**Solar-powered weeding rover for vineyards**

**Who and why**
- A regional wine-growing authority buys by tender and lends machines to growers who are giving up herbicide.
- The rover lives among the vines and keeps grass and weeds short, unattended.

**Volume and price**
- 200 a year.
- A middle-priced product. Bids are judged on price and upkeep together.

**Work**
- Keep one hectare cut, covering it at least once a week, at 800 m/h or more.
- Cut at least 260 mm wide.
- Cutting height set by hand, from 70 mm or lower to 90 mm or higher.
- Trim to within 20 mm of trunks and posts.
- Run 16 hours a day at an average of 25 W, on a 24 V system. Charge from the sun, and at a dock without help.

**Ground**
- Climb 15 % in grass.
- Keep every wheel on the ground with one wheel 60 mm higher than its neighbour.
- Turn round within 2.4 m at the row's end, without tearing the turf.

**Size and mass**
- Within 900 x 500 x 330 mm in every working position, to pass under low wires and foliage.
- No more than 27 kg, so two people can carry it.

**Safety**
- Toes must not reach the blades from below (ISO 13857).
- Blades stop within 2 s when the rover is lifted or tipped, even if its software has failed.
- One control stops everything. We want it on top.

**Environment**
- Outdoors all season: rain, wet clippings, dust, knocks against trunks at full speed.
- Surfaces in full sun run 40 K above assembly temperature.
- Satellite positioning and mobile radio must work, with no mast to catch on wires.

**Upkeep**
- Growers change blades and battery on site with ordinary hand tools.
- Fasteners, bearings and seals to common standards, so that spares can be tendered separately.

## Design

**1. What the hectare and the hill ask for**

I size at the 27 kg limit, 265 N. I place the centre of gravity 134 mm behind the front axle on a 395 mm wheelbase, so the rear axle carries 265 x 134 / 395 = 90 N and the front 175 N.

A 15 % climb takes 39 N. I allow another 40 N for rolling in grass. On 184 mm tyres that is 79 x 0.092 = 7.3 N m in all.

- Two driven wheels would need 3.6 N m each. Four need 1.8 N m, against the 2.5 N m rating of a 32 mm planetary gear motor, so all four are driven.
- At 26 rpm the rover does 26 x 60 x π x 0.184 = 900 m/h.

**2. Turning without tearing turf**

Skid steering has no joints, but it must drag the rear tyres sideways: 0.6 x 90 x 0.395 = 21 N m. The four drives give 4 x 2.5 / 0.092 x 0.172 = 19 N m at their rating, and the turf would suffer.

Instead the rear axle turns about a vertical spindle, 30° each way, and the difference between its wheel speeds steers it. This needs no steering motor. A magnetic ring encoder reads the angle.

The same axle rolls 12° each way in a bent stainless fork, against polyurethane buffers. Across the 344 mm track that is 344 x sin 12° = 72 mm between wheels.

With all the rear load on one wheel, 90 x 0.172 = 15.5 N m reaches the spindle. Its 20 mm journal, bored 11, sees 22 MPa.

**3. A drive sealed inside the axle**

Each gear motor lies in a 45 x 3 mm aluminium tube, away from grass. A turned housing plugs into the tube's end on an O-ring.

The gearbox should carry torque only, so a separate stainless shaft runs in two sealed 6804 bearings. The tyre's middle is 6.5 mm outside the outer one's. A side load of half the weight gives 130 x 0.092 = 12 N m, or 800 N on each bearing at 15 mm spacing. A bump of twice the weight, 530 N, adds 530 x 21.5 / 15 = 760 N to the outer one. The sum, 1.6 kN, stays under its static rating of about 2.3 kN.

At the motor's 4.5 N m peak, the hub key carries 4.5 / 0.006 = 750 N. Over 1.5 x 6 mm of aluminium that is 83 MPa.

**4. Two small cutters at the nose**

One 300 mm cutter would be about 150 mm deeper than two side by side. The rover is 814 mm long over its shield, so it would pass 900 mm.

Two discs stand 151 mm apart, each with three swinging blades. The tips span 300 mm and pass each other by about 2 mm. Direct 30 W motors give 3,500 rpm, 27 m/s at the tips. The rated 0.08 N m is only about 1 N there, which suits young growth cut often, not a neglected meadow.

The cutting block slides on a 40 mm column. An M8 dog-point screw holds it at 60, 80 or 100 mm. A motor would add weight and wiring for a seasonal setting. A 10 mm bent plate ties the column to the bulkhead near the front axle, so a knock goes into the foot of that wall instead of the flat nose floor.

**5. Toes out, trunks close**

A deep skirt outside the blades would keep the cut away from the trunk, and a shoe could still pass beneath it. I cage the blades: a 10 mm shield milled to a closed lip, and a flat slotted guard below.

- The slots are 11 mm wide, for which ISO 13857 asks 10 mm to the blades. Their blunt screw heads hang 3 mm lower, and a 4 mm guard would leave these only 7 mm. So the guard is 8 mm thick: its underside is 14 mm below the blades and 11 mm below the heads.
- A foot can push up only until the nose rises: 265 x 261 / 535 = 129 N. On one bar, 4 mm wide, 8 mm deep and 130 mm long with its ends held, that is about 49 MPa. 6061-T6 yields at 240. The rim gives a little, so this needs a load test.

**6. Knowing that it has been lifted**

An inertial sensor sees tipping, but not a level lift. So the hull stands on the front axle through saddles that slide on steel sleeves. When the hull is lifted, the axle drops 3.8 mm and opens two inductive switches from 1.6 to 5.4 mm; their range is 3 mm. A hardware gate then drops the relays, which short the cutter motors. A broken lead does the same.

Tipping must not depend on the program either. A ball tilt switch on the main board feeds the same gate, and opens past 30°. A 15 % cross slope with one front wheel 60 mm up leans the hull 8.5 + 10 = 19°, which stays clear of that. A delay of 0.3 s keeps out short jolts.

**7. A body that radio passes through**

Folded aluminium would screen the antennas. Injection tools for a body this long don't pay at 200 a year. Hull and deck are rotomoulded polyethylene, with 4.5 and 3.5 mm walls.

- The process asks for draft, round corners and tolerance for walls that vary by a fifth. Thick foam gaskets and steel spacers absorb that.
- Rivet nuts would spin in soft plastic, so most have a hexagon that sits in an aluminium strip, and the rest are set against aluminium plates.
- Over 40 K the deck grows about 2 mm at the panel's end studs. They float 2.5 mm each way.

**8. Sixteen hours**

16 x 25 = 400 Wh. A sealed 540 Wh lithium-ion pack, 21.6 V nominal and about 24 V when charged, sits low in the belly behind a keyed hatch. The 30 W panel gives about 150 Wh in five hours of full sun, so a dock supplies the rest through two bars on the deck.

**9. Leads across moving joints**

- Rear motor leads rise through the hollow spindle. Front ones pass a rubber bellows.
- Cutter leads hang in loops that take up the height change.
- Wheel leads have spare loops, so each drive is plugged in outside its tube.

**Making, at 200 a year**

- Hull, deck: rotomoulded, routed, drilled in jigs.
- Cowl: vacuum-formed ASA.
- Plates, strips, fork, hatch, guard: laser cut, folded where needed.
- Shafts, housings, hubs, column, sleeve: turned.
- Clamps and saddles: milled from flat bar.
- Rims: moulded glass-filled nylon. Tyres: pressed rubber.
- Gaskets and pads: cut on steel-rule dies.
- Bought: motors, bearings, seals, battery, panel, radios, cameras, lock, fasteners.

**Assembly and service**

1. Set rivet nuts, cameras and drain in the hull.
2. Hang the front axle, plug in its drives and push them home.
3. Fit steering head and fork. Build the rear axle on its hanging leads and raise it.
4. Fit wheels, nose bracket, column and cutting block.
5. Fit tray, board and leads. Set the stop switch in the deck and plug it in, then close the deck with ten screws.
6. Fit battery, hatch and discs, with the guard last.

For blades, remove the guard's five M4 screws; one 2.5 mm key also fits the discs and blades. For the battery, lay the rover on its side.

**Check against the brief**

- 800 m/h: met at 24 V, 900 m/h. Not shown on a low battery: in proportion, 20.6 V gives 770 m/h. The motors' speed at light load has to be worked out, and a faster gear ratio chosen if it falls short.
- Hectare a week: to be tested. 900 m/h x 0.295 m x 16 h is 4,250 m² a day, before overlap, so mowing takes 2.4 of the seven days, or 2.8 at 770 m/h. At about 5,000 vines to the hectare, the rest leaves some 50 s for nosing in at each.
- Cut width: met, 295 mm through the guard.
- Height range: met, 60 to 100 mm.
- 20 mm from trunks: met straight ahead of each cutter, about 18 mm. Missed in the middle of the nose, up to 86 mm, and in driving past, about 54 mm, because the front wheels and their screw heads stand 45 mm outside the shield. The rover must nose in from several sides and back out. We must ask the authority whether it accepts this detour at every trunk.
- 16 h at 25 W, 24 V: missed by my own allowance for rolling. 40 N at 0.25 m/s is 10 W at the wheels, or 21 W at the motors' rated efficiency of 47 %, and modules and cameras take 7 W: 28 W before the blades turn. It needs more efficient drives and a full power budget. Even 25 W takes 400 of the pack's 540 Wh, and charging to 24 V, short of the cells' full 25.2 V, leaves little to spare. Whether real grass keeps the average at 25 W is also to be tested; all motors at their rating draw about 135 W.
- Charging: met on power. The charger's 3 A at 21.6 V is 65 W, which makes up the 250 Wh that the sun leaves short in about 4 h. Docking without help is to be tested.
- Slope: met on torque, 1.8 of 2.5 N m. Grip is to be tested.
- 60 mm step: met, 72 mm.
- Turning in 2.4 m: met, about 2.1 m over the tail. Turf wear is to be tested.
- Size: met, 814 x 428 x 299 mm at the worst steering angle.
- Mass: met by estimate, 23 kg; to be weighed.
- Toes: met with the guard unloaded, 14 mm at the blades and 11 mm at their screw heads, against 10 mm. A full push bends a bar about 0.1 mm closer. Whether the heads stay 10 mm away under a full push, as the rim gives too, and how well grass rises through the deeper slots have to be tested.
- Blade stop in 2 s: about 1 s expected, and 1.3 s when tipped; to be tested, as is whether bumps trip the tilt switch. With failed software it is missed for a lift of the tail alone: until the rover leans 30°, with its rear wheels some 200 mm up, only the inertial sensor sees that, through the controller, whose watchdog catches a hung program but not a wrong one. The gate needs one more input that bypasses the controller: a lift switch at the rear joint, which must be given some drop. Whether the tail, with only 90 N on its wheels, keeps that switch from tripping over bumps has to be tested.
- One stop control: met for all six motors; charging goes on. On top: met. The tail has more room, but isn't on top, so the switch stands on the deck's nose, between antenna, panel and rim, with a sealing ring under its flange. Whether foliage presses it is to be tested.
- Rain, dust, knocks and wet clippings on the guard: to be tested.
- 40 K of sun: met at the panel's studs, 2 of 2.5 mm. Missed at the deck's outer side screws and its end screws: aluminium strips hold their nuts, the deck outgrows these by 1.2 mm and 0.5 mm there, and its holes leave 0.3 mm. The strips' outer hexagons must become slots, and the deck's holes wider if hull and deck still differ. The rest of the body is to be tested.
- Radio: plastic body and nose antenna; reception to be tested.
- Hand tools: met for blades and battery.
- Standard spares: met for bearings, shaft seals, O-rings and most fasteners. Missed for the blades' shoulder screws, the height screw and the cut gaskets. We must ask the authority whether drawings that any shop can quote from will do for these.
- Price and upkeep: not costed. Parts, tooling and a season's spares have to be priced before a bid.

**Open points**

- The model that follows doesn't yet have the lift switch at the rear joint. This holds up its release, as do the drives' speed and power and the slots in the strips.
- So do the two questions to the authority, as a no to either would change the design.

design.py (build123d, millimetres) builds the pieces and their assembly, and ends with product, the parts list, where each made piece names the folder of its shop programs. Its other words: bodies: what moves as one, the first standing still; joins: how the copies of a body hold; joints: a tree, each at 0 in the pose drawn; stops: copies that meet at the end of a range; rolls: how it runs on the floor; cables: drawn only; order: each copy with the way it comes from, and how far; show: about six seconds of the product at work; along: threaded on before the wire is fixed; yearly: how many are made in a year; spec: the ratings, loads, sizes and flows of such a product; drives: what moves each axis. Part 1 of 4:

FILE: design.py
"""Solar-powered, four-wheel-drive vineyard mower. The nose points to -y, +x is its left, and y = 0 is the front axle."""

import functools
import math

from build123d import *


# ---- axes
AXLE_Z, WHEELBASE = 92, 395
STEERED, STEER_LIMIT = -16, 30
ROLL_Z, ROLL_LIMIT = 122, 12
HEIGHT_STEP, BLADE_Z = 20, 100

# ---- seals
RUBBER_T, FOAM_T, BONDED_WASHER_T, WASHER_T = 1.5, 1.5, 2, 1  # rubber and foam are drawn free
SQUEEZED = 0.8 * RUBBER_T
THICK_FOAM, THICK_FOAM_SQUEEZED = 5, 3.5  # where a moulded wall, which varies by a fifth, sets the gap

# ---- outline of hull and deck at their seam
WIDTH, NOSE, TAIL, BOW = 390, -193, 587, 750
NOSE_CORNER, TAIL_CORNER = 24, 70
SEAM_Z, SEAM_GAP, TOP_Z = 260, 1, 295
DECK_Z = SEAM_Z + SEAM_GAP

# ---- hull
HULL_WALL, HULL_DRAFT, HULL_EDGE, MELT_ROUND = 4.5, 3, 6, 1.5  # the melt rounds every inside corner
BELLY_Z, BELLY_X, KEEL_X = 95, 140, 65
BELLY_DRAFT, KEEL_DRAFT, CORE_DRAFT, BELLY_BLEND = 2, 8, 2, 32  # the hull shrinks onto the cores of its pockets
SCOOP_Y, SCOOP_SWEEP, SCOOP_LEAN, SCOOP_LIP, SCOOP_HOLLOW = 204, 6, 11, 18, 45
BULKHEAD_Y, AXLE_SEAT_Z, STEER_SEAT_Z, NOSE_FLOOR_Z = -48, 128, 170, 241
UNDERSIDE = [(-260, 188, 0), (BULKHEAD_Y, 173, 6), (BULKHEAD_Y, AXLE_SEAT_Z, 6), (50, AXLE_SEAT_Z, 8), (68, BELLY_Z, 12), (310, BELLY_Z, 14),
             (332, STEER_SEAT_Z, 10), (458, STEER_SEAT_Z, 8), (472, 146, 14), (640, 218, 0)]  # y, z, radius
CREASE = [(-32, 187), (330, 236)]  # y, z: the flank's lower edge is an arc between these, and level from there to the tail
ARCH_R, ARCH_X, ARCH_BLEND = 101, 128, 6
MOUTH = [(142, 0, 0), (134, 217, 16), (75, NOSE_FLOOR_Z, 130)]  # x, z, radius: the opening round the cowl
MOUTH_BLEND = 12  # from its roof into the bulkhead; the nose bracket's bend wraps round it
TAB_W, TAB_Y, TAB_Z = 42, (-184, -160), 223  # the lug under the nose
FLANK_DIMPLES, FLANK_DIMPLE_Z, DIMPLE_DEPTH, DIMPLE_BLEND = [(-112, 44), (-66, 32)], 226, 4, 3  # y, diameter
CHEEK_X, CAMERA_Z, CAMERA_WELL, CAMERA_DEPTH = 155, 235, 27, 9  # the well's size leaves the powder room to pass it
CHEEK_DIMPLE_Z, CHEEK_DIMPLE = 202, 22
GROOVE_Y, GROOVE_Z, GROOVE_DEPTH = (133, 457), (245.5, 274), 2  # the hand hold across the seam
FIXING_Y, FIXING_Z = (180, 417), 251
BAY_X, BAY_Y, BAY_Z, BAY_CORNER = (-102, 112), (87, 190), 186, 11  # battery pocket, at its roof
LOCK_Y, LOCK_Z, LOCK_BAY_W, LOCK_BAY_Z = 160, 126, 50, 140
OPENING_X, OPENING_Y, OPENING_CORNER = 158, (-150, 544), 36
DRAIN_Y, DRAIN_HOLE = 270, 8  # a one-way valve in the belly's floor lets out what gets in
# Hexagon rivet nuts go through the wall into a strip behind it. A strip that has two can't turn, and the keeper's lies on the lock bay's roof
NUT_HEAD, NUT_FLANGE, NUT_ACROSS, NUT_D, NUT_L, NUT_THREAD = 1, 12, 7, 8, 18.5, (9.5, 17)  # M5, closed, with a seal under its head; its corners bite into the drilled wall
NUT_ROOM = 22  # a nut is 3 longer before it is set, so the four rear holes of the rim go on into the wall below, with a flat floor
STRIP_W, STRIP_T, KEEPER_STRIP_L = 14, 3, 36

# ---- deck
DECK_WALL, DECK_DRAFT, DECK_EDGE, DECK_HEM = 3.5, 3, 5, 5
PANEL_W, PANEL_L, PANEL_T, PANEL_FRONT = 328, 658, 2.5, -119
PANEL_Y, PANEL_SEAT_Z = PANEL_FRONT + PANEL_L / 2, TOP_Z - 5
CHANNEL, CHANNEL_DEPTH, SEAL_FOAM = (5.5, 13.5), 2.2, 4.8  # insets of the gasket's channel, which lies over the hull's wall
BIGHT_R, BIGHT_BLEND = 8, 10  # it swings inboard of each screw, so the wells lie outside the seal, and what seeps through them runs out at the seam
BAR_X, BAR_Y, BAR_L, BAR_W, BAR_T, BAR_PITCH, BAR_SEAT_Z = 180, (67, 329), 154, 25, 4, 126, PANEL_SEAT_Z
RIM_SCREWS = [(side * x, y) for x, y in ((100, -167), (175.5, -32), (175.5, 199), (175.5, 426), (100, 561)) for side in (1, -1)]
WELL_D, WELL_Z, WELL_ROUND = 15, DECK_Z + 6, 0.3  # hull and deck are drilled to one pattern; the flat leaves the washer room for 1.8 of shrinkage either way
WELL_HOLE, WELL_SPACER_D, WELL_CAP = 7.6, 7, (17, 0.8, 6)  # a steel spacer takes the screw's pull, and a cap closes the well: flange, its height, shank
NOTCH = [(62, NOSE - 30, 0), (26, -129, 16)]  # x, y, radius: the antenna's seat
NOTCH_Z, NOTCH_DRAFT, ANTENNA_Y = 283, 20, -157
SLOT_W, SLOT_DEPTH = 5, 2.5  # from the notch to the panel; the lead passes under it
RAMP_X, RAMP_DROP = (38, 52), 15  # the drain ramp in the tail
SWITCH_AT, SWITCH_ACCESS = (-70, -141), 36  # the stop, between antenna, panel and rim; its nut goes in through the lower skin
RIB_Y, RIB_L, RIB_W, RIB_DEPTH = range(-40, 500, 130), 260, 30, 7  # stiffening beads in the lower skin

# ---- cowl
COWL_WALL, COWL_DRAFT, COWL_BOW, COWL_GAP = 2.5, 3, 900, 0.5  # its trimmed rim stands clear of the shield
COWL_Z, COWL_TOP, COWL_SHOULDER, COWL_EDGE = 108, 216, 200, 14
COWL_X, COWL_FRONT, COWL_BACK, COWL_CORNER = 126, -208, -60, (38, 20)
SKIRT_X, SKIRT_FRONT, SKIRT_Z, SKIRT_EDGE, SKIRT_GAP = 138, -215, 132, 9, (34, 54)
VEE_X, VEE_Z, VEE_DEPTH, COWL_LAND = (15, 64), 126, 6, 210
KEY_HOLE_D, KEY_RING, LOCK_SCREW_Z = 20, (15, 25, 2), 160  # the rubber ring in the key hole: bore, outside, height

# ---- wheel: x is measured from the axle's middle, z from the tyre's
TYRE_D, TYRE_X, TYRE_W, TYRE_SEAT_R, TYRE_LIP_R, TYRE_LIP = 2 * AXLE_Z, 172, 52, 68, 52, 6
TYRE_STRETCH, TYRE_BEAD = 1.5, 1  # the free tyre is tighter than the rim, and its lip thicker than the room under the face disc
LUGS, LUG_H, LUG_W, LUG_ANGLE, LUG_KNEE, LUG_DRAFT = 18, 5, 8, 36, 17, 24  # the draft frees the lugs from four tread segments
SIDE_RIB_R, SIDE_RIB = 71, (3, 0.8)  # the ring on the sidewall: width, height
FACE_D, FACE_Z, FACE_T, FACE_PCD, FACE_SCREWS = 112, 22, 3, 82, 6
RIM_WALL, RIM_FLANGE_R, RIM_FLANGE_Z, RIM_DRAFT, RIM_RIBS = 3.5, 73.5, -21.5, 1, 12
HUB_D, HUB_L, HUB_PCD, CAP_T = 30, 14, 21, 2

# ---- axle and wheel drive
TUBE_D, TUBE_WALL, TUBE_L = 45, 3, 340
BEARING_ID, BEARING_OD, BEARING_W, BEARING_LAND, BALL_D = 20, 32, 7, 23, 3.5  # 6804, sealed on both sides
JOURNAL_D, SLIDING_SEAT_D = 20.01, 32.01  # wheel bearings: m5 on the shaft, and a sliding H7 in the housing
SLIDING_JOURNAL_D, SEAT_D = 19.99, 31.98  # steering bearings: a sliding g6 on the spindle, and N7 in the housing
CLIP_T, CLIP_SLOT, BORE_CLIP_D, SHAFT_CLIP_D, SEAL_W = 1.2, 1.3, 33.7, 19, 7  # grooves to DIN 472 and DIN 471; seals to DIN 3760
SUPPORT_RING, SUPPORT_T = (28, 31.8), 1  # it bears on the outer ring only, and holds the bore circlip's lugs off the inner one
MOTOR_X, MOTOR_D, MOTOR_GEAR_L, MOTOR_L, MOTOR_PILOT, MOTOR_PCD, MOTOR_SHAFT, MOTOR_SHAFT_L = 136, 32, 43, 100, 16, 25, 8, 25
TUBE_BORE, TUBE_SPOT, TUBE_SPOT_DEPTH, SEAL_RING_T = 39.5, 11, 0.7, 1  # the tube's ends are bored H8, and spot-faced for the screws' seals
HOUSING_L, SPIGOT_D, BULKHEAD, ORING_Z, ORING_ROOT, ORING_SLOT, TUBE_SCREW_Z = 43, TUBE_BORE - 0.03, 11, 28, 37.1, 2, 5.5
SPIGOT_L = TUBE_L / 2 - MOTOR_X
COLLAR_L, STUB_D, KEY_W, KEY_L, KEY_SEAT, KEY_REACH = 8, 12, 4, 10, 2.5, 7.8  # key and keyways to DIN 6885
CLIP_Z = BULKHEAD + 2 * BEARING_W + COLLAR_L + SUPPORT_T
HUB_X = TYRE_X + FACE_Z - HUB_L
JOURNAL_L = HUB_X - MOTOR_X - BULKHEAD
SHAFT_L, GRUB_Z, KEY_Z = JOURNAL_L + HUB_L + FACE_T - 0.5, BEARING_W + COLLAR_L / 2, JOURNAL_L + HUB_L / 2
CLAMP_X, CLAMP_L, CLAMP_W, CLAMP_GAP, CLAMP_BOLT, CLAMP_CORNER = 75, 84, 30, 1, 32, 1
AXLE_PIN_D, AXLE_PIN_L, AXLE_PIN_SEAT = 4, 8, 2  # a dowel in each saddle keys the tube, in a blind seat
MOUNT_NUTS = {5: (7, 10, 19, (9.5, 17.5)), 6: (9, 13, 22, (10.5, 20))}  # closed rivet nuts through hull and backing plate: shank, head, length, thread
PLATE_T, AXLE_PLATE = 4, (232, 80)
LEAD_HOLE, LEAD_D, LEAD_PITCH, LEAD_SLEEVE_L, LEAD_PLUG_L, CUTTER_LEAD_D = 14, 4, 5, 22, 10, 3.5
MOTOR_PLUG_D, LEAD_LOOP = 6.5, 58  # a motor's plug passes boot and spindle beside the other lead; a square loop holds 200 of slack

# ---- lift sensing
# The hull stands on the front axle's two saddles, each of which slides on two sleeves. Lifted, the axle drops by its own 40 N, and opens the gap under two proximity
# switches from 1.6 to 5.4. The holes' play lets one end drop alone, when a corner is lifted; the drive's torque rocks a saddle by 0.8, which they don't see.
SEAT_X, SEAT_T, SADDLE_W = 100, 6, 50
DROP_SLEEVE, DROP_WASHER, DROP_HOLE = (6.4, 10, 30), (6.4, 18, 1.6), 10.5  # bore, outside, length
LIFT_SENSOR_D, LIFT_SENSOR_L, LIFT_LEAD_D = 12, 40, 3.5
BOOT_D, BOOT_WALL, BOOT_FOLDS = 23, 1.2, 2  # the bellows between hull and tube
SEAT_Z = AXLE_SEAT_Z - SQUEEZED - SEAT_T
SADDLE_TOP = SEAT_Z - DROP_WASHER[2]
CLAMP_H = SADDLE_TOP - AXLE_Z
AXLE_DROP = DROP_SLEEVE[2] - (CLAMP_H - CLAMP_GAP)

# ---- rear joint
BLOCK_H, PIN_D, PIN_L, BUSH_OD, BUSH_FLANGE, END_PLAY = 41, 8, 8, 10, 1, 0.5
FORK_Z, FORK_T, FORK_BEND, FORK_W, FORK_DROP, FORK_WING, FORK_BORE = 150, 4, 4, 40, 42, (60, 12), 22
FORK_INNER = CLAMP_L / 2 + END_PLAY + BUSH_FLANGE
BUFFER_X, BUFFER_D, BUFFER_L = 45, 20, 20
SPINDLE_FLANGE, SPINDLE_FLANGE_T, SPINDLE_PCD, SPINDLE_LAND, SPINDLE_BORE, SPACER_L = 64, 8, 44, 22, 11, 14
HEAD_FLANGE, HEAD_FLANGE_T, HEAD_D, HEAD_LIP, HEAD_PCD, HEAD_BOLTS, HEAD_PLATE = 88, 10, 44, 3, 74, 6, 100
LOWER_BEARING_Z = STEER_SEAT_Z
HEAD_CLIP_Z = LOWER_BEARING_Z - SUPPORT_T
UPPER_BEARING_Z = LOWER_BEARING_Z + BEARING_W + SPACER_L
STOP_R, STOP_D, STOP_L, STOP_SLOT, STOP_SLOT_DEPTH = 25, 8, 16, 8.4, 7
STOP_SWEEP = STEER_LIMIT - math.degrees((STOP_SLOT - STOP_D) / 2 / STOP_R)
SENSOR_POST, SENSOR_BORE, SENSOR_RING, SENSOR_HUB, SENSOR_H, SENSOR_SET_Z, SENSOR_GAP = 28, 15, 40.7, 27, 18, 14, 0.2
READER, READER_SCREWS = (25, 35, 10), (37.5, 14)
SENSOR_Z = STEER_SEAT_Z + HULL_WALL + SENSOR_POST

# ---- cutting block
SHIELD_X, SHIELD_FRONT, SHIELD_T, SHIELD_CORNER, SHIELD_END = 157, -226, 10, 56, -105
SHIELD_BACK = -57  # from its ends it slants in past the tyres, and closes under the cowl
SHIELD_INSIDE = (106, -188, -76, 22)  # half width, front, back, corner
# The blades run in a cage: 4 under a flat skin, inside a lip that is closed all round, and over a slotted guard
SHIELD_SKIN, SHIELD_LIP, DISC_WINDOW, RECESS_THROAT = 3, 3, 96, (-203, -70)  # the throat joins the two cutters' recesses
GUARD_R, GUARD_T, GUARD_GAP, GUARD_BLEND = 76, 8, 4, 10  # it covers the tips' circles, and hangs so far under the lip
GUARD_SLOTS, GUARD_SLOT, GUARD_PITCH, GUARD_RIM, SLOT_CORNER = 20, 11, 15, (4, 11), 2  # a toe's slot to ISO 13857; its rim at the sides, and at front and back
GUARD_EDGE, GUARD_FRONT_X, GUARD_BACK_X = 6, 30, 106  # its screws: how far inside its edge, and from the middle
GUARD_SPACER_D, GUARD_THREAD = 8, 7.1
SHIELD_SCREWS = [(side * x, y) for x, y in ((122, -104), (112, -184), (42, -194)) for side in (1, -1)]
SHIELD_POST, SHIELD_POST_D, PLATE_NOTCH = 14, 7.1, (62, -201)
CUTTER_X, CUTTER_Y = 75.5, -140  # the swung blades span 300, and pass each other by 2 and the shield's lip by 4
CUTTER_MOTOR_D, CUTTER_MOTOR_L, CUTTER_PILOT, CUTTER_SCREWS, CUTTER_SHAFT, CUTTER_SHAFT_L, END_THREAD = 42, 67, 17.5, 29, 6, 19, 9
CUTTER_OUTLET = (7, 4, 7)  # where its lead leaves the motor's side: diameter, length, and below its end
CUP_D, CUP_WALL, CUP_FLOOR, CUP_H, CUP_SPIGOT, CUP_PCD = 44, 2, 8, 12, 12, 28
DISC_D, DISC_T, KEYHOLE_D, KEYHOLE_TURN, HEAD_SEAT_D, HEAD_SEAT_DEPTH = 90, 4, 8.5, 54, 8, 2
BLADES, BLADE_PCD, BLADE_L, BLADE_W, BLADE_T, BLADE_TIP, BLADE_EYE, BLADE_BEVEL, BLADE_PIN_L = 3, 75, 45, 18, 0.8, 36, 5.3, 22, 2.2
COLUMN_Y, COLUMN_D, COLUMN_FOOT, COLUMN_PCD, COLUMN_HEAD = -122, 39.85, 104, 26, (48, 4)
INDEX_DOG, INDEX_DEPTH, HEIGHT_SCREW_L = (6, 6), 5, 20  # the height screw's plain tip, and the holes that it enters
GUIDE_Z, GUIDE_DOG, GUIDE_L, TRACK_DEPTH, DOG_PLAY = 216, (5.5, 4), 16, 4, 0.2  # the guide screw and its track
SLEEVE_D, SLEEVE_TOP = 64, 232
SLEEVE_BORE, SLEEVE_PCD, SLIDE_D, SLIDE_BUSH_L = 44, 54, 40, (30, 10)
DISC_Z, TRACK_W = BLADE_Z + BLADE_PIN_L, GUIDE_DOG[0] + DOG_PLAY
RECESS_R, GUARD_Z = SHIELD_X - SHIELD_LIP - CUTTER_X, COWL_Z - SHIELD_T - GUARD_GAP - GUARD_T
MOTOR_PLATE_Z = COWL_Z - SHIELD_SKIN + SHIELD_POST
MOTOR_PLATE_TOP = MOTOR_PLATE_Z + PLATE_T
SLEEVE_L, CUTTER_SHAFT_END = SLEEVE_TOP - MOTOR_PLATE_TOP, MOTOR_PLATE_TOP - CUTTER_SHAFT_L
POST_D, POST_L = 10, COWL_LAND - COWL_WALL - MOTOR_PLATE_TOP
POSTS = [(side * 38, y) for y in (-176, -86) for side in (1, -1)]
COWL_WINDOW = (SLEEVE_D + 3, 46, -80, 6)  # round the sleeve; width, back and corner of the leads' bay
GROMMETS = [(15, -86), (-15, -86)]  # their holes pass the leads' plugs, 13.1 across corners
BRACKET_W, BRACKET_T, BRACKET_FRONT, BRACKET_FOOT, BRACKET_BEND, BRACKET_CORNER, GROMMET_ROOM = 120, 10, -149, 140, 15, 8, 20
BRACKET_Z, BRACKET_BOLT_X, BRACKET_BOLT_Z, LIMITER_D = NOSE_FLOOR_Z + HULL_WALL, (-48, -16, 16, 48), 150, 10
OVER_BRACKET_Z = (BRACKET_Z + BRACKET_T + DECK_Z) / 2  # where leads pass between bracket and deck

# ---- battery, hatch and lock
# The pack: thirty 21700 cells stand in staggered rows of 8, 7, 8 and 7, which take 174 x 78 x 71; protection board and socket lie in the 13 beside them; walls 2.5; 375 Wh/l
BATTERY, BATTERY_X, BATTERY_Z, BATTERY_LEDGE, BATTERY_LAND, BATTERY_EDGE = (184, 96, 82), -6, 97, 8, 2.5, (10, 4)
PAD, PAD_T, PAD_X, SIDE_PAD_Z = (10, 60), 6, (45, 22), 163
BAY_MID = sum(BAY_Y) / 2
PACK_SOCKET, PACK_PLUG = (-30, 19, 12, 8), (16, 16, 13)  # in the pack's end: y, z, diameter, depth; the plug's diameter, length and outlet
PACK_LEAD_Z = 152
HINGE_X, HINGE_Y, HINGE_L, HINGE_LEAF, HINGE_T, HINGE_KNUCKLE, HINGE_HOLES = -114, 148, 70, 20, 1.5, 7, (13, 22)
HATCH_T, HATCH_BEND, HATCH_W, HATCH_TAB, HATCH_TAPER, HATCH_X, HATCH_TOP, HATCH_SWING = 2, 2, 115, (50, 44), 8, 136, 138, 110
LOCK_D, LOCK_FLATS, LOCK_L, CAM_L, CAM_W, CAM_T, CAM_SQUARE = 19, 16, 30, 38, 16, 2, 7
KEEPER_D, KEEPER_L, KEEPER_STUD, KEEPER_R = 8, 12, 16, 27  # the keeper stands straight above the lock, so the battery's weight can't turn the hook
HINGE_Z = BELLY_Z - NUT_HEAD - HINGE_KNUCKLE / 2
HATCH_Z = BELLY_Z - NUT_HEAD - HINGE_T - HATCH_T

# ---- electrics
TRAY_W, TRAY_Y, TRAY_T, TRAY_Z = 232, (12, 216), 4, BAY_Z + HULL_WALL
TRAY_BOLTS = [(side * 45, BAY_MID + end * 32) for side in (1, -1) for end in (1, -1)]
BOARD, BOARD_CORNER, BOARD_Y, BOARD_POST, CLINCH_D = (120, 180, 1.6), 3, 115, 16, 4.2
BOARD_HOLES = [(side * 54, y) for side in (1, -1) for y in (-84, 0, 84)]
BOARD_Z = TRAY_Z + BOARD_POST
PLUGS = {"battery": (-51, 24, 90), "switch": (-38, 80, 0), "charger": (51, 48, 90), "front left": (13, -80, 0), "front right": (-13, -80, 0), "rear left": (12, 80, 180), "rear right": (-12, 80, 180),
         "cutter left": (38, -80, 0), "cutter right": (-38, -80, 0), "brake": (-52, 44, 90), "steering": (35, 80, 180), "receiver": (52, -52, 90), "inertial": (52, -18, 90), "radio": (-52, -30, 90), "tracker": (-52, 62, 90),
         "lift left": (52, -35, 90), "lift right": (-52, -50, 90)}  # x, y, turn on the board
MODULES = {"Solar charger": ((91, 170), (44, 70, 20), 4), "Satellite receiver": ((91, 50), (44, 50, 14), 3), "Inertial sensor": ((91, 106), (26, 20, 10), 1),
           "Radio computer": ((-91, 62), (46, 76, 24), 3), "Tracker": ((-91, 184), (44, 40, 16), 2)}  # place, size, sockets
EAR_L, EAR_T, SOCKET_PITCH, SOCKET_H = 8, 4.5, 16, 5
COAX_JACKS, MMCX = {"Satellite receiver": 2, "Tracker": 1}, (3, 5)  # so many of their first sockets are MMCX jacks: bore, outside; its plug is 4 across
STUBS, STUB, SMA = {"Radio computer": [(-15, 0), (-15, 30)], "Tracker": [(-15, 0)]}, (9, 36), (6.35, 6, 0.706)  # stub antennas on the lids; their SMA thread, 1/4-36
CELL_W, CELL_PITCH, CELL_GAP, CELL_CORNER, CELL_ROWS, CELL_T, RIBBON_W, RIBBON_T = 152, 33.8, 2.8, 9, 18, 0.3, 1.2, 0.15
STUD_GRID, STUD_L, STUD_ACCESS = (98, 104), 15, 18  # close enough to hold the thin laminate down on its gasket
STUD_HOLE, STUD_SPACER, STUD_WASHER = 11, (6, DECK_WALL + THICK_FOAM_SQUEEZED), 16  # each stud floats 2.5 every way; 40 K moves the deck by 2 at the end rows
PANEL_STUDS = [(i * STUD_GRID[0], j * STUD_GRID[1]) for i in (-1.5, -0.5, 0.5, 1.5) for j in range(-3, 4) if abs(i) > 1 or abs(j) == 3]
ANTENNA, ANTENNA_OUTLET = (46, 46, 14), (-7, 4.5, 5)  # its lead enters the notch's back wall, plug first: x, height, hole
ANTENNA_RING, ANTENNA_GROOVE = (22, 2), (21.6, 27.2, 1.5)  # an O-ring in its base runs round its screws
ANTENNA_PCD, ANTENNA_THREAD, ANTENNA_PLATE, ANTENNA_ACCESS = 14, 7, (30, 3), 33  # three screws clamp the skin between the ring and a plate right under it
CAMERA_D, CAMERA_L, SWITCH_D, SWITCH_L, VENT_AT, INSERT_D = 16, 28, 22, 32, (-75, BULKHEAD_Y, 205), 6.3
CAMERA_FLANGE, CAMERA_NECK, CAMERA_SLOPE = 22, 4, 9  # its seal lies outside, under the flange, on a plain neck
BARS = [(BAR_X, BAR_Y[0]), (-BAR_X, BAR_Y[1])]
PANEL_LEAD, ANTENNA_LEAD = (130, 155), (ANTENNA_OUTLET[0], -100)  # where the leads leave the deck, by holes that pass their plugs
BAR_SLOT_X, BAR_SLOT_L = 1.5 * STUD_GRID[0], 150  # a bar's strip and its lead pass a slot in the lower skin
GASKET_W, BAR_TAB, BAR_TAB_HOLE, THIN_LEAD_D = 10, (6.3, 0.8, 8), 9, 2.5  # under panel and bars
RUN_Z, CABLE_BEND, JST_PITCH = (232, 243, 255, 274), 3.4, 3.96  # heights at which the leads run; bend radius in diameters


# ================================================================ shared shapes
UP = (Align.CENTER, Align.CENTER, Align.MIN)
DOWN = (Align.CENTER, Align.CENTER, Align.MAX)
SIDES = (1, -1)


def tan(degrees):
    return math.tan(math.radians(degrees))


def polar(r, degrees):
    return r * math.cos(math.radians(degrees)), r * math.sin(math.radians(degrees))


def circle_of(pcd, count, first=0):
    return [polar(pcd / 2, first + 360 * k / count) for k in range(count)]


def mirrored(half):
    """A whole outline from the corners of its +x half."""
    return [*half, *[(-x, *rest) for x, *rest in half[::-1] if x]]


def outline(corners, grow=0):
    """A polygon of corners (u, v) or (u, v, radius), grown all round."""
    points = [c[:2] for c in corners]
    turn = sum(a[0] * b[1] - a[1] * b[0] for a, b in zip(points, points[1:] + points[:1]))
    with BuildSketch() as sketch:
        Polygon(*(points if turn > 0 else points[::-1]), align=None)
        for u, v, *radius in corners:
            if any(radius):
                fillet(sketch.vertices().sort_by_distance((u, v, 0))[0], radius[0])
        if grow:
            offset(amount=grow)
    return sketch.sketch


def prism(sketch, plane, amount, both=False, taper=0):
    with BuildPart() as solid:
        with BuildSketch(plane):
            add(sketch)
        extrude(amount=amount, both=both, taper=taper)
    return solid.part


def turned(profile):
    """The solid of a profile of (radius, z) or (radius, z, corner radius) about z."""
    with BuildPart() as solid:
        with BuildSketch(Plane.XZ):
            add(outline(profile))
        revolve(axis=Axis.Z)
    return solid.part


def pocket(x, y, z, radius, grow=0):
    """A rounded block between the given limits, grown all round."""
    with BuildPart() as block:
        with Locations((sum(x) / 2, sum(y) / 2, sum(z) / 2)):
            Box(*(hi - lo + 2 * grow for lo, hi in (x, y, z)))
        fillet(block.edges(), radius + grow)
    return block.part


def cored(x, y, z, radius, grow=0):
    """A rounded pocket or lug with draft, from its closed end, where its limits hold, to its open one."""
    (closed, mouth), spread = z, grow * tan(45 - CORE_DRAFT / 2)
    way = math.copysign(1, closed - mouth)
    end = Plane.XY.offset(closed + way * grow)
    with BuildPart() as core:
        with BuildSketch(end):
            add(oblong((x[0] - spread, x[1] + spread), (y[0] - spread, y[1] + spread), 0))
        extrude(amount=mouth - end.origin.Z)
        draft(core.faces().filter_by(Axis.Z, reverse=True), end, way * CORE_DRAFT)
        fillet(core.edges().filter_by(lambda e: abs(e.center().Z - mouth) > 1), radius + grow)
    return core.part


def dimple(d, depth, slope, grow=0, corner=1.5):
    """What a round recess takes out of a wall whose face lies on z = 0."""
    mouth, floor = d / 2 + grow / math.cos(math.radians(slope)), -depth - grow
    return turned([(0, floor), (mouth + floor * tan(slope), floor, corner + grow), (mouth + 4 * tan(slope), 4), (0, 4)])


def hexagon(across, z0, z1):
    with BuildPart() as bar:
        with BuildSketch(Plane.XY.offset(z0)):
            RegularPolygon(across / 2, 6, major_radius=False)
        extrude(amount=z1 - z0)
    return bar.part


def creases(solid, least=25):
    """The outside edges at which two faces meet at more than that angle."""
    faces = {}
    for face in solid.faces():
        for edge in face.edges():
            faces.setdefault(edge, []).append(face)
    found = []
    for edge, pair in faces.items():
        if len(pair) == 2 and edge.length > 0.01:
            a, b = (face.normal_at(edge @ 0.5) for face in pair)
            if a.get_angle(b) > least and a.cross(b).dot(edge % 0.5) > 0:
                found.append(edge)
    return ShapeList(found)


PITCH = {3: 0.5, 4: 0.7, 5: 0.8, 6: 1, 8: 1.25, 12: 1}  # ISO metric coarse; the proximity switches have M12 fine
CLEAR = {3: 3.4, 4: 4.5, 5: 5.5, 6: 6.6}  # ISO 273, medium
X, Y, Z = Vector(1, 0, 0), Vector(0, 1, 0), Vector(0, 0, 1)


def hole(at, along, d, depth, **more):
    """A drilled hole. more: tap (the thread's depth; d is then its size), ream, sink (a countersink's diameter), flat (a flat floor)."""
    return dict(at=Vector(at), along=Vector(along).normalized(), d=d, depth=depth, **more)


def tapped(at, along, d, depth):
    """A blind tapped hole, drilled three pitches deeper than its thread."""
    return hole(at, along, d, depth + 3 * PITCH[d], tap=depth)


def drills(holes):
    """What those holes take out."""
    solids = []
    for h in holes:
        core = (h["d"] - PITCH[h["d"]]) / 2 if "tap" in h else h["d"] / 2
        wall = [(h["d"] / 2, -1), (h["d"] / 2, h["tap"]), (core, h["tap"])] if h.get("tap", h["depth"]) < h["depth"] else [(h["d"] / 2, -1)]
        if "sink" in h:
            wall = [(h["sink"] / 2, -1), (h["sink"] / 2, 0), (core, h["sink"] / 2 - core)]
        solids.append(Plane(h["at"], z_dir=h["along"]) * turned([(0, -1), *wall, (wall[-1][0], h["depth"]), (0, h["depth"])]))
    return solids


def flat(shape, thickness, holes=(), windows=(), drilled=()):
    """A plate on z = 0 from its outline, round holes (x, y, d), windows and drilled holes."""
    with BuildPart() as plate:
        with BuildSketch():
            add(shape)
            for x, y, d in holes:
                with Locations((x, y)):
                    Circle(d / 2, mode=Mode.SUBTRACT)
            if windows:
                add(list(windows), mode=Mode.SUBTRACT)
        extrude(amount=thickness)
        if drilled:
            add(drills(drilled), mode=Mode.SUBTRACT)
    return plate.part


def disc(d):
    with BuildSketch() as sketch:
        Circle(d / 2)
    return sketch.sketch


def oblong(x, y, radius):
    return outline([(x[0], y[0], radius), (x[1], y[0], radius), (x[1], y[1], radius), (x[0], y[1], radius)])


def ring(inner, outer, z0, z1):
    return turned([(inner / 2, z0), (outer / 2, z0), (outer / 2, z1), (inner / 2, z1)])


def arc_slot(radius, start, sweep, width):
    with BuildSketch() as sketch:
        with BuildLine(mode=Mode.PRIVATE) as middle:
            CenterArc((0, 0), radius, start, sweep)
        SlotArc(middle.line.edge(), width)
    return sketch.sketch


# ================================================================ hull
def plan(inset=0):
    with BuildSketch() as sketch:
        with Locations((0, (NOSE + TAIL) / 2)):
            Rectangle(WIDTH - 2 * inset, 2 * BOW)
        for centre in (NOSE + BOW, TAIL - BOW):
            with Locations((0, centre)):
                Circle(BOW - inset, mode=Mode.INTERSECT)
        ends = sketch.vertices().group_by(Axis.Y)
        fillet(ends[0], NOSE_CORNER - inset)
        fillet(sketch.vertices().group_by(Axis.Y)[-1], TAIL_CORNER - inset)
    return sketch.sketch


def flank(side, y, z):
    """The plane that touches the hull's flank there, facing out."""
    return Plane((side * (WIDTH / 2 - (SEAM_Z - z) * tan(HULL_DRAFT)), y, z), (0, 1, 0), (side, 0, -tan(HULL_DRAFT)))


def bow(x, z, end=-1):
    """The plane that touches the nose (end -1) or the tail (1) there, facing out."""
    r = BOW - (SEAM_Z - z) * tan(HULL_DRAFT)
    reach = math.sqrt(r * r - x * x)
    return Plane((x, (NOSE if end < 0 else TAIL) + end * (reach - BOW), z), (reach, -end * x, 0), (x, end * reach, -r * tan(HULL_DRAFT)))


def side_room(grow):
    """All that lies under the left flank, outside belly and keel."""
    belly = Plane((BELLY_X, 0, BELLY_Z), z_dir=(1, 0, -tan(BELLY_DRAFT))).offset(-grow)
    scoop = Plane((BELLY_X, SCOOP_Y, BELLY_Z), z_dir=(tan(SCOOP_SWEEP), 1, -tan(SCOOP_LEAN))).offset(-grow)
    keel = Plane((KEEL_X, 0, BELLY_Z), z_dir=(1, 0, -tan(KEEL_DRAFT))).offset(-grow)
    with BuildPart() as room:
        with Locations((0, CREASE[0][0], BELLY_Z - 30)):
            Box(WIDTH, 2 * WHEELBASE, SEAM_Z - BELLY_Z + 30, align=Align.MIN)
        block = room.part
        split(bisect_by=scoop)
        split(bisect_by=keel)
        fillet(room.edges().filter_by(lambda e: abs(e.tangent_at().Z) > 0.5).sort_by_distance((KEEL_X, SCOOP_Y, BELLY_Z))[0], SCOOP_HOLLOW + grow)
        add(block.split(belly))
        fillet(room.edges().filter_by(lambda e: abs(e.tangent_at().Z) > 0.5).sort_by_distance((BELLY_X, SCOOP_Y, BELLY_Z))[0], SCOOP_LIP - grow)
        with BuildSketch(Plane.YZ):
            with BuildLine():
                front = Line((CREASE[0][0], 0), CREASE[0])
                TangentArc(CREASE[-1], CREASE[0], tangent=(-1, 0))
                Polyline(CREASE[-1], (TAIL + 60, CREASE[-1][1]), (TAIL + 60, 0), front @ 0)
            make_face()
            if grow:
                offset(amount=grow, kind=Kind.INTERSECTION)
        extrude(amount=WIDTH, both=True, mode=Mode.INTERSECT)
        roof = room.edges().filter_by(lambda e: min(v.Z for v in e.vertices()) > CREASE[0][1] - 5 and max(v.X for v in e.vertices()) < WIDTH / 2)
        fillet(roof, BELLY_BLEND + grow)
    return room.part


def wheel_arch(grow):
    x, r = ARCH_X - grow, ARCH_R + grow
    return Plane((0, 0, AXLE_Z), (0, 0, -1), (1, 0, 0)) * turned([(0, x), (r, x, ARCH_BLEND + grow), (r, WIDTH), (0, WIDTH)])


def cowl_room(grow):
    with BuildPart() as room:
        with BuildSketch(Plane.XZ.offset(-BULKHEAD_Y - grow)):
            add(outline(mirrored(MOUTH), grow))
        extrude(amount=200)
        fillet(room.faces().sort_by(Axis.Y)[-1].edges().filter_by(lambda e: e.center().Z > BELLY_Z), HULL_EDGE + grow)
        with BuildSketch(Plane.YZ):
            add(outline([(UNDERSIDE[0][0], 0), (BULKHEAD_Y, 0), (BULKHEAD_Y, NOSE_FLOOR_Z, MOUTH_BLEND), (UNDERSIDE[0][0], NOSE_FLOOR_Z)], grow))
        extrude(amount=WIDTH, both=True, mode=Mode.INTERSECT)
    return room.part


@functools.cache
def hull_skin(inset=0):
    """The closed moulding; with inset, the room inside its wall."""
    top = Plane.XY.offset(SEAM_Z)
    with BuildPart() as hull:
        with BuildSketch(top):
            add(plan(inset))
        extrude(amount=BELLY_Z - SEAM_Z - 5)
        draft(hull.faces().filter_by(Axis.Z, reverse=True), top, -HULL_DRAFT)
        if inset:
            split(bisect_by=top.offset(-inset), keep=Keep.BOTTOM)
        with BuildSketch(Plane.YZ):
            add(outline([*UNDERSIDE, (UNDERSIDE[-1][0], 0), (UNDERSIDE[0][0], 0)], inset))
        extrude(amount=WIDTH, both=True, mode=Mode.SUBTRACT)
        room, arch = side_room(inset), wheel_arch(inset)
        add([room, room.mirror(Plane.YZ)], mode=Mode.SUBTRACT)
        below = lambda: creases(hull.part, 8).filter_by(lambda e: e.center().Z < SEAM_Z - 1)
        if not inset:
            fillet(below().filter_by(lambda e: e.bounding_box().max.Y > CREASE[0][0] + 1), HULL_EDGE)
        add([arch, arch.mirror(Plane.YZ), cowl_room(inset)], mode=Mode.SUBTRACT)
        if not inset:
            fillet(below().filter_by(lambda e: e.bounding_box().max.Y < BULKHEAD_Y - 12), HULL_EDGE)  # cheeks and mouth
            fillet(below().filter_by(lambda e: e.center().Y > BULKHEAD_Y + 3 and abs(e.center().X) < BAR_X), HULL_EDGE - 1)  # wheel arches
        add(cored((-TAB_W / 2, TAB_W / 2), TAB_Y, (TAB_Z, NOSE_FLOOR_Z + 2 * HULL_WALL), HULL_EDGE + 1.5, -inset))
        if inset:
            root = lambda e: abs(e.center().Z - NOSE_FLOOR_Z - inset) < 0.01 and abs(e.center().X) < TAB_W / 2 and TAB_Y[0] < e.center().Y < TAB_Y[1]
            fillet(hull.edges().filter_by(root), inset)
        add(cored(BAY_X, BAY_Y, (BAY_Z, BELLY_Z - 30), BAY_CORNER, inset), mode=Mode.SUBTRACT)
        add(cored((BAY_X[1] - 30, WIDTH / 2), (LOCK_Y - LOCK_BAY_W / 2, LOCK_Y + LOCK_BAY_W / 2), (LOCK_BAY_Z, BELLY_Z - 30), 5, inset), mode=Mode.SUBTRACT)
        for side in SIDES:
            before = hull.edges()
            recesses = [flank(side, y, FLANK_DIMPLE_Z) * dimple(d, DIMPLE_DEPTH, 35, inset) for y, d in FLANK_DIMPLES]
            recesses += [bow(side * CHEEK_X, CAMERA_Z) * dimple(CAMERA_WELL, CAMERA_DEPTH, CAMERA_SLOPE, inset, WELL_ROUND), bow(side * CHEEK_X, CHEEK_DIMPLE_Z) * dimple(CHEEK_DIMPLE, DIMPLE_DEPTH, 45, inset)]
            add(recesses, mode=Mode.SUBTRACT)
            if not inset:
                fillet(creases(hull.part).filter_by(lambda e: e not in before), DIMPLE_BLEND)  # their mouths
            add(groove(side, inset), mode=Mode.SUBTRACT)
        if inset:
            fillet(creases(hull.part, 20), MELT_ROUND)
    return hull.part


def groove(side, grow):
    return pocket(sorted((side * (WIDTH / 2 - GROOVE_DEPTH), side * WIDTH)), GROOVE_Y, GROOVE_Z, GROOVE_DEPTH + 1, grow)


# ================================================================ deck
def antenna_notch(grow):
    floor = Plane.XY.offset(NOTCH_Z - grow)
    with BuildPart() as notch:
        with BuildSketch(floor):
            add(outline(mirrored(NOTCH), grow * tan(35)))
        extrude(amount=30)
        draft(notch.faces().filter_by(Axis.Z, reverse=True), floor, -NOTCH_DRAFT)
        fillet(notch.faces().sort_by(Axis.Z)[0].edges(), 2 + grow)
    return notch.part


def tail_ramp(grow):
    start = PANEL_FRONT + PANEL_L
    slope = Plane((0, start, TOP_Z - 1), (1, 0, 0), (0, RAMP_DROP - 1, TAIL - start))
    with BuildPart() as ramp:
        with BuildSketch(slope.offset(-grow)):
            add(outline(mirrored([(RAMP_X[0] - 6 + grow, -20), (RAMP_X[1] + 6 + grow, TAIL - start + 20)])))
        extrude(amount=40, dir=Z)
        fillet(ramp.faces().sort_by(Axis.Z)[0].edges(), 3 + grow)
    return ramp.part


def outward(x, y):
    """The frame of a rim screw, with its x axis square to the rim."""
    centre = y if OPENING_Y[0] < y < OPENING_Y[1] else NOSE + BOW if y < 0 else TAIL - BOW
    return Pos(x, y) * Rot(0, 0, math.degrees(math.atan2(y - centre, x)))


def sealed(inset, bights=True):
    """What lies inside the gasket's line at that inset from the plan's edge."""
    past, reach = inset - CHANNEL[0], 3 * BIGHT_BLEND
    with BuildSketch() as inside:
        add(plan(inset))
        if bights:
            with Locations(*[outward(*at) * Pos(reach / 2, 0) for at in RIM_SCREWS]):
                SlotCenterToCenter(reach, 2 * (BIGHT_R + past), mode=Mode.SUBTRACT)
            mouths = [v for v in inside.vertices() if any(0.01 < math.dist((v.X, v.Y), at) - BIGHT_R - past < BIGHT_BLEND for at in RIM_SCREWS)]
            fillet(mouths, max(BIGHT_BLEND - past, 1))
    return inside.sketch


def band(outer, inner, bights=True):
    """The strip between two such lines."""
    with BuildSketch() as strip:
        add(sealed(outer, bights))
        add(sealed(inner), mode=Mode.SUBTRACT)
    return strip.sketch


def gasket_channel(grow):  # inside, the melt fills the nook between channel and wall
    roof = Plane.XY.offset(DECK_Z + CHANNEL_DEPTH + grow)
    with BuildPart() as channel:
        with BuildSketch(roof):
            add(band(CHANNEL[0] - 3 * grow, CHANNEL[1] + grow, not grow))
        extrude(amount=-CHANNEL_DEPTH - grow - 2)
        draft(channel.faces().filter_by(Axis.Z, reverse=True), roof, 5)
        fillet(channel.faces().sort_by(Axis.Z)[-1].edges(), 0.5 + grow)
    return channel.part


def bight_hollow():
    """Inside the deck, the lower skin drops back to its level in the mouth of a bight."""
    floor, reach = Plane.XY.offset(DECK_Z + DECK_WALL), 2 * BIGHT_BLEND
    with BuildPart() as hollow:
        with BuildSketch(floor):
            add(outline([(BIGHT_R - 2, 0), (BIGHT_R - 2 + reach, -reach), (BIGHT_R - 2 + reach, reach)]))
        extrude(amount=CHANNEL_DEPTH + MELT_ROUND)
        draft(hollow.faces().filter_by(Axis.Z, reverse=True), floor, -60)
    return hollow.part


@functools.cache
def deck_skin(inset=0):
    """The closed, double-walled moulding; with inset, the room between its skins."""
    parting = Plane.XY.offset(DECK_Z + DECK_HEM)
    with BuildPart() as hem:
        with BuildSketch(parting):
            add(plan(inset - 1))
        extrude(amount=inset - DECK_HEM)
        draft(hem.faces().filter_by(Axis.Z, reverse=True), parting, -12)
    with BuildPart() as deck:
        with BuildSketch(parting):
            add(plan(inset - 1))
        extrude(amount=TOP_Z - inset - parting.origin.Z)
        draft(deck.faces().filter_by(Axis.Z, reverse=True), parting, DECK_DRAFT)
        fillet(deck.faces().sort_by(Axis.Z)[-1].edges(), DECK_EDGE - inset)
        add(hem.part)
        half_w, above = PANEL_W / 2 + 2, TOP_Z + 20
        add(pocket((-half_w, half_w), (PANEL_FRONT - 2, PANEL_FRONT + PANEL_L + 2), (PANEL_SEAT_Z, above), 1.5, inset), mode=Mode.SUBTRACT)
        add([antenna_notch(inset), tail_ramp(inset)], mode=Mode.SUBTRACT)
        for side in SIDES:
            add(groove(side, inset), mode=Mode.SUBTRACT)
            for y in BAR_Y:
                add(pocket(sorted((side * (half_w - 3), side * WIDTH)), (y - BAR_L / 2 - 2, y + BAR_L / 2 + 2), (BAR_SEAT_Z, above), 1.5, inset), mode=Mode.SUBTRACT)
        for y in RIB_Y:
            add(pocket((-RIB_L / 2, RIB_L / 2), (y - RIB_W / 2, y + RIB_W / 2), (DECK_Z - 30, DECK_Z + RIB_DEPTH), 12, inset), mode=Mode.SUBTRACT)
        with Locations(*[(x, y, TOP_Z) for x, y in RIM_SCREWS]):
            add(dimple(WELL_D, TOP_Z - WELL_Z, 1, inset, WELL_ROUND), mode=Mode.SUBTRACT)
        if not inset:
            add([gasket_channel(0), pocket((ANTENNA_OUTLET[0] - SLOT_W / 2, ANTENNA_OUTLET[0] + SLOT_W / 2), (ANTENNA_Y, PANEL_Y), (TOP_Z - SLOT_DEPTH, above), 1.5)], mode=Mode.SUBTRACT)
        else:
            fillet(creases(deck.part, 20), MELT_ROUND)
            plain, skin = deck.part, 0.9 * inset  # the melt lies thinner on the channel
            add(gasket_channel(skin), mode=Mode.SUBTRACT)
            fillet(creases(deck.part, 20).filter_by(lambda e: min(math.dist(tuple(e @ 0.5)[:2], at) for at in RIM_SCREWS) > WELL_D), MELT_ROUND)
            with Locations(*[(x, y, DECK_Z + CHANNEL_DEPTH + skin) for x, y in RIM_SCREWS]):
                foot = WELL_D / 2 + skin
                add(turned([(0, -1), (foot + 2, -1), (foot - 1, 2), (0, 2)]), mode=Mode.SUBTRACT)
            add([plain & outward(*at) * bight_hollow() for at in RIM_SCREWS])
    return deck.part


# ================================================================ cowl
def bowed(half_w, front, back, corners, inset=0):
    """The plan of cowl, skirt and shield: a bowed front with wide corners, a straight back."""
    with BuildSketch() as sketch:
        with Locations((0, back - inset)):
            Rectangle(2 * (half_w - inset), 200, align=(Align.CENTER, Align.MAX))
        with Locations((0, front + COWL_BOW)):
            Circle(COWL_BOW - inset, mode=Mode.INTERSECT)
        fillet(sketch.vertices().group_by(Axis.Y)[0], corners[0] - inset)
        fillet(sketch.vertices().group_by(Axis.Y)[-1], corners[1] - inset)
    return sketch.sketch

def dome(sketch, roof, edge, foot):
    """A drafted block on a plan, under a roof line, with a rounded top edge."""
    rim = Plane.XY.offset(COWL_Z)
    with BuildPart() as block:
        with BuildSketch(Plane.XY.offset(foot)):
            add(sketch)
        extrude(amount=COWL_TOP + 5 - foot)
        draft(block.faces().filter_by(Axis.Z, reverse=True), rim, COWL_DRAFT)
        add(prism(roof, Plane.XZ, WIDTH, both=True), mode=Mode.INTERSECT)
        fillet(creases(block.part).filter_by(lambda e: e.center().Z > foot + 1), edge)
    return block.part


@functools.cache
def cowl_skin(inset=0, foot=COWL_Z):
    """The cowl as one block; with inset, the tool that it is formed over."""
    roof = lambda sunk: outline(mirrored([(WIDTH / 2, 0), (WIDTH / 2, 2 * COWL_SHOULDER - COWL_TOP - 4), (VEE_X[1] + 8, COWL_TOP, 150)]), -sunk)
    hood = lambda sunk: dome(bowed(COWL_X, COWL_FRONT, COWL_BACK, COWL_CORNER, sunk), roof(sunk), COWL_EDGE - sunk, foot)
    spread = (VEE_X[1] - VEE_X[0]) / (COWL_TOP - VEE_Z)
    with BuildPart() as skirt:
        add(dome(bowed(SKIRT_X, SKIRT_FRONT, COWL_BACK - 2, (COWL_CORNER[0] + 8, 30), inset), outline(mirrored([(WIDTH / 2, 0), (WIDTH / 2, SKIRT_Z - inset)])), SKIRT_EDGE - inset, foot))
        lean = (SKIRT_GAP[1] - SKIRT_GAP[0]) / (SKIRT_Z - COWL_Z)
        split(bisect_by=Plane((SKIRT_GAP[0], 0, COWL_Z), z_dir=(1, 0, -lean)).offset(inset))
        fillet(creases(skirt.part).filter_by(lambda e: e.center().Z > foot + 1), 6 - inset)
    with BuildPart() as cowl:
        add(hood(inset))
        add(prism(outline(mirrored([(VEE_X[0], VEE_Z, 8), (VEE_X[1] + 30 * spread, COWL_TOP + 30)]), inset), Plane.XZ, WIDTH), mode=Mode.SUBTRACT)
        fillet(creases(cowl.part).filter_by(lambda e: e.center().Z > foot + 1), 4 - inset)
        add([hood(inset + VEE_DEPTH), skirt.part, skirt.part.mirror(Plane.YZ)])
    return cowl.part


# ================================================================ body pieces
def into(plane, d, sunk=0, wall=HULL_WALL):
    """A hole through the wall under that outward-facing plane."""
    return hole(plane.origin - plane.z_dir * sunk, -plane.z_dir, d, wall + 1)


def bay_wall(x, y, z, way):
    """The plane of the battery pocket's wall under that point of its roof's edge, facing into the pocket."""
    return Plane(Vector(x, y, z) - way * (BAY_Z - z) * tan(CORE_DRAFT), Z.cross(way), way - Z * tan(CORE_DRAFT))


KEEPER_SEAT = bay_wall(BAY_X[1], LOCK_Y, LOCK_Z + KEEPER_R + (BAY_X[1] + LOCK_L + 1 - HATCH_X) * tan(CORE_DRAFT), -X)  # the keeper droops with the wall's draft
PACK_PLUG_AT = Vector(BATTERY_X + BATTERY[0] / 2, BAY_MID + PACK_SOCKET[0], BATTERY_Z + PACK_SOCKET[1])
PACK_LEAD_SEAT = bay_wall(PACK_PLUG_AT.X + PACK_PLUG[1] / 2, BAY_Y[0], PACK_LEAD_Z, Y)
OUTLET_SEAT = Plane((ANTENNA_OUTLET[0], NOTCH[1][1] + ANTENNA_OUTLET[1] * tan(NOTCH_DRAFT), NOTCH_Z + ANTENNA_OUTLET[1]), X, (0, -1, tan(NOTCH_DRAFT)))
SEATS = [(side * SEAT_X, 0) for side in SIDES]
SEAT_BOLTS = [(x, end * CLAMP_BOLT) for x, _ in SEATS for end in SIDES]
HEAD_SCREWS = circle_of(HEAD_PCD, HEAD_BOLTS, 30)
COLUMN_SCREWS = circle_of(COLUMN_PCD, 4, 45)
HINGE_SCREWS = [(HINGE_X - HINGE_HOLES[0], HINGE_Y + end * HINGE_HOLES[1]) for end in SIDES]
BAR_SCREWS = [(x, y + end * BAR_PITCH / 2) for x, y in BARS for end in SIDES]
BAR_SLOTS = [(math.copysign(BAR_SLOT_X, x), y) for x, y in BARS]
BRACKET_BOLTS = [(x, BULKHEAD_Y, BRACKET_BOLT_Z) for x in BRACKET_BOLT_X]
ANTENNA_SCREWS = circle_of(ANTENNA_PCD, 3, 90)
CAMERA_SEATS = [bow(side * CHEEK_X, CAMERA_Z).offset(-CAMERA_DEPTH) for side in SIDES]
SWITCH_SEAT = Plane((*SWITCH_AT, TOP_Z), z_dir=Z)
FIXING_SEATS = [Plane((side * (WIDTH / 2 - GROOVE_DEPTH), y, FIXING_Z), z_dir=(side, 0, 0)) for side in SIDES for y in FIXING_Y]
RIM_HOLES = [hole((x, y, SEAM_Z), -Z, NUT_D, NUT_ROOM, flat=True) for x, y in RIM_SCREWS]


def hull_holes():
    under = lambda places, z, d: [into(Plane((x, y, z), z_dir=-Z), d) for x, y in places]
    through = lambda at, way, d: into(Plane(at, z_dir=way), d)
    return [*under(HINGE_SCREWS, BELLY_Z, NUT_D), into(KEEPER_SEAT, NUT_D),
            *under(SEAT_BOLTS, AXLE_SEAT_Z, MOUNT_NUTS[6][0]), *under(SEATS, AXLE_SEAT_Z, LIFT_SENSOR_D + 0.5), *under([(0, 0)], AXLE_SEAT_Z, LEAD_HOLE),
            *under([(x, WHEELBASE + y) for x, y in HEAD_SCREWS], STEER_SEAT_Z, MOUNT_NUTS[5][0]), *under([(0, WHEELBASE)], STEER_SEAT_Z, HEAD_D + 1),
            *under([(x, COLUMN_Y + y) for x, y in COLUMN_SCREWS], NOSE_FLOOR_Z, LIMITER_D + 0.2), *under(GROMMETS, NOSE_FLOOR_Z, LEAD_HOLE),
            *under(TRAY_BOLTS, BAY_Z, CLEAR[5]), into(PACK_LEAD_SEAT, LEAD_HOLE), *under([(0, DRAIN_Y)], BELLY_Z, DRAIN_HOLE),
            *[through(at, -Y, CLEAR[5]) for at in BRACKET_BOLTS], through(VENT_AT, -Y, 12.3),
            *[into(seat, CAMERA_D + 0.5) for seat in CAMERA_SEATS], *[into(seat, INSERT_D) for seat in FIXING_SEATS]]


def hull_opening(grow=0):
    return oblong((-OPENING_X - grow, OPENING_X + grow), (OPENING_Y[0] - grow, OPENING_Y[1] + grow), OPENING_CORNER + grow)


def make_hull():
    with BuildPart() as hull:
        add(hull_skin())
        add(hull_skin(HULL_WALL), mode=Mode.SUBTRACT)
        with BuildSketch(Plane.XY.offset(SEAM_Z - HULL_WALL - 1)):
            add(hull_opening())
        extrude(amount=HULL_WALL + 2, mode=Mode.SUBTRACT)
        add(drills(RIM_HOLES + hull_holes()), mode=Mode.SUBTRACT)
    return hull.part


STUD_PLACES = [(x, PANEL_Y + y) for x, y in PANEL_STUDS]


def deck_holes():
    above = lambda places, z, d, wall=DECK_WALL: [into(Plane((x, y, z), z_dir=Z), d, wall=wall) for x, y in places]
    below = lambda places, d, wall=DECK_WALL: [into(Plane((x, y, DECK_Z), z_dir=-Z), d, wall=wall) for x, y in places]
    studs = [(x, y) for x, y in STUD_PLACES if not any(x == u and abs(y - v) < BAR_SLOT_L / 2 for u, v in BAR_SLOTS)]
    return [*above(RIM_SCREWS, WELL_Z, WELL_HOLE, WELL_Z - DECK_Z), *above(BAR_SCREWS, BAR_SEAT_Z, NUT_D), *above(BARS, BAR_SEAT_Z, BAR_TAB_HOLE), *above([PANEL_LEAD], PANEL_SEAT_Z, LEAD_HOLE),
            *above([(x, ANTENNA_Y + y) for x, y in ANTENNA_SCREWS], NOTCH_Z, CLEAR[3]), into(OUTLET_SEAT, ANTENNA_OUTLET[2], wall=3 * DECK_WALL), *above(STUD_PLACES, PANEL_SEAT_Z, STUD_HOLE),
            *below([*studs, PANEL_LEAD, ANTENNA_LEAD], STUD_ACCESS), *below([(0, ANTENNA_Y)], ANTENNA_ACCESS),
            *above([SWITCH_AT], TOP_Z, SWITCH_D + 0.5), *below([SWITCH_AT], SWITCH_ACCESS)]


def bar_slots():
    return [oblong((x - STUD_ACCESS / 2, x + STUD_ACCESS / 2), (y - BAR_SLOT_L / 2, y + BAR_SLOT_L / 2), 6) for x, y in BAR_SLOTS]


def make_deck():
    with BuildPart() as deck:
        add(deck_skin())
        add(deck_skin(DECK_WALL), mode=Mode.SUBTRACT)
        with BuildSketch(Plane.XY.offset(DECK_Z)):
            add(bar_slots())
        extrude(amount=DECK_WALL + 1, mode=Mode.SUBTRACT)
        add(drills(deck_holes()), mode=Mode.SUBTRACT)
    return deck.part


def make_deck_gasket():  # drawn free; the channel grips it, and it is squeezed by 1.6 when the deck sits on the heads of the rivet nuts
    return flat(band(CHANNEL[0] - 0.15, CHANNEL[1] + 0.15), SEAL_FOAM)


def panel_outline(inset, radius):
    return oblong((inset - PANEL_W / 2, PANEL_W / 2 - inset), (inset - PANEL_L / 2, PANEL_L / 2 - inset), radius)


def make_panel_gasket():  # drawn free; the studs' spacers set its squeeze at 1.5, and its middle bar bears the laminate
    x, y = PANEL_W / 2 - 1 - GASKET_W, PANEL_L / 2 - 1 - GASKET_W
    return flat(panel_outline(1, 3), THICK_FOAM, windows=[oblong(sorted((side * GASKET_W / 2, side * x)), (-y, y), 3) for side in SIDES])


def bar_outline():
    return oblong((-BAR_W / 2, BAR_W / 2), (-BAR_L / 2, BAR_L / 2), 2)


def make_bar_gasket():  # drawn free; squeezed by a third, to the heads of the rivet nuts
    return flat(bar_outline(), FOAM_T, [(0, 0, BAR_TAB_HOLE), *[(0, end * BAR_PITCH / 2, NUT_FLANGE) for end in SIDES]])


BAR_HOLES = [hole((0, end * BAR_PITCH / 2, BAR_T), -Z, CLEAR[5], BAR_T + 1, sink=11.2) for end in SIDES]


def make_charging_bar():
    return flat(bar_outline(), BAR_T, drilled=BAR_HOLES)


def nut_strip(nuts, length=0, holes=()):
    """A strip along x, with hexagons for rivet nuts at those places."""
    with BuildSketch() as hexagons:
        with Locations(*[(x, 0) for x in nuts]):
            RegularPolygon(NUT_ACROSS / 2 + 0.05, 6, major_radius=False)
    reach = (length + STRIP_W) / 2
    return flat(oblong((min(nuts) - reach, max(nuts) + reach), (-STRIP_W / 2, STRIP_W / 2), 3), STRIP_T, holes, [hexagons.sketch])


SIDE_SCREWS, END_SCREWS = RIM_SCREWS[2:-2], RIM_SCREWS[:2] + RIM_SCREWS[-2:]


def make_side_strip():
    return nut_strip([y for _, y in SIDE_SCREWS[::2]])


def make_end_strip():
    return nut_strip([x for x, _ in END_SCREWS[:2]])


def make_hinge_strip():
    return nut_strip([end * HINGE_HOLES[1] for end in SIDES])


def make_keeper_strip():
    return nut_strip([0], KEEPER_STRIP_L - STRIP_W)


def make_bar_strip():
    return nut_strip([end * BAR_PITCH / 2 for end in SIDES], holes=[(0, 0, BAR_TAB_HOLE)])


def make_antenna_plate():
    return flat(disc(ANTENNA_PLATE[0]), ANTENNA_PLATE[1], [(x, y, CLEAR[3]) for x, y in ANTENNA_SCREWS])


def make_axle_plate():
    (length, width), bay = AXLE_PLATE, (LEAD_HOLE + 6, SEAT_X - CLAMP_W / 2 - 3)
    return flat(oblong((-length / 2, length / 2), (-width / 2, width / 2), 4), PLATE_T,
                [(0, 0, LEAD_HOLE), *[(x, y, MOUNT_NUTS[6][0]) for x, y in SEAT_BOLTS], *[(x, y, LIFT_SENSOR_D + 0.5) for x, y in SEATS]],
                [oblong(sorted(side * x for x in bay), (-width / 4, width / 4), 10) for side in SIDES])


SENSOR_POSTS = [(side * READER_SCREWS[1], -READER_SCREWS[0]) for side in SIDES]
STEERING_PLATE_HOLES = [hole((x, y, PLATE_T), -Z, CLINCH_D, PLATE_T + 1) for x, y in SENSOR_POSTS]


def make_steering_plate():
    return flat(disc(HEAD_PLATE), PLATE_T, [(0, 0, HEAD_D + 0.5), *[(x, y, MOUNT_NUTS[5][0]) for x, y in HEAD_SCREWS]], drilled=STEERING_PLATE_HOLES)


BRACKET_HOLES = [*[hole((x, COLUMN_Y + y, BRACKET_T), -Z, CLEAR[6], BRACKET_T + 3) for x, y in COLUMN_SCREWS], *[hole((x, y, BRACKET_T), -Z, GROMMET_ROOM, BRACKET_T + 8) for x, y in GROMMETS],
                 *[hole((x, y + HULL_WALL + BRACKET_T, z - BRACKET_Z), -Y, CLEAR[6], BRACKET_T + 3) for x, y, z in BRACKET_BOLTS]]
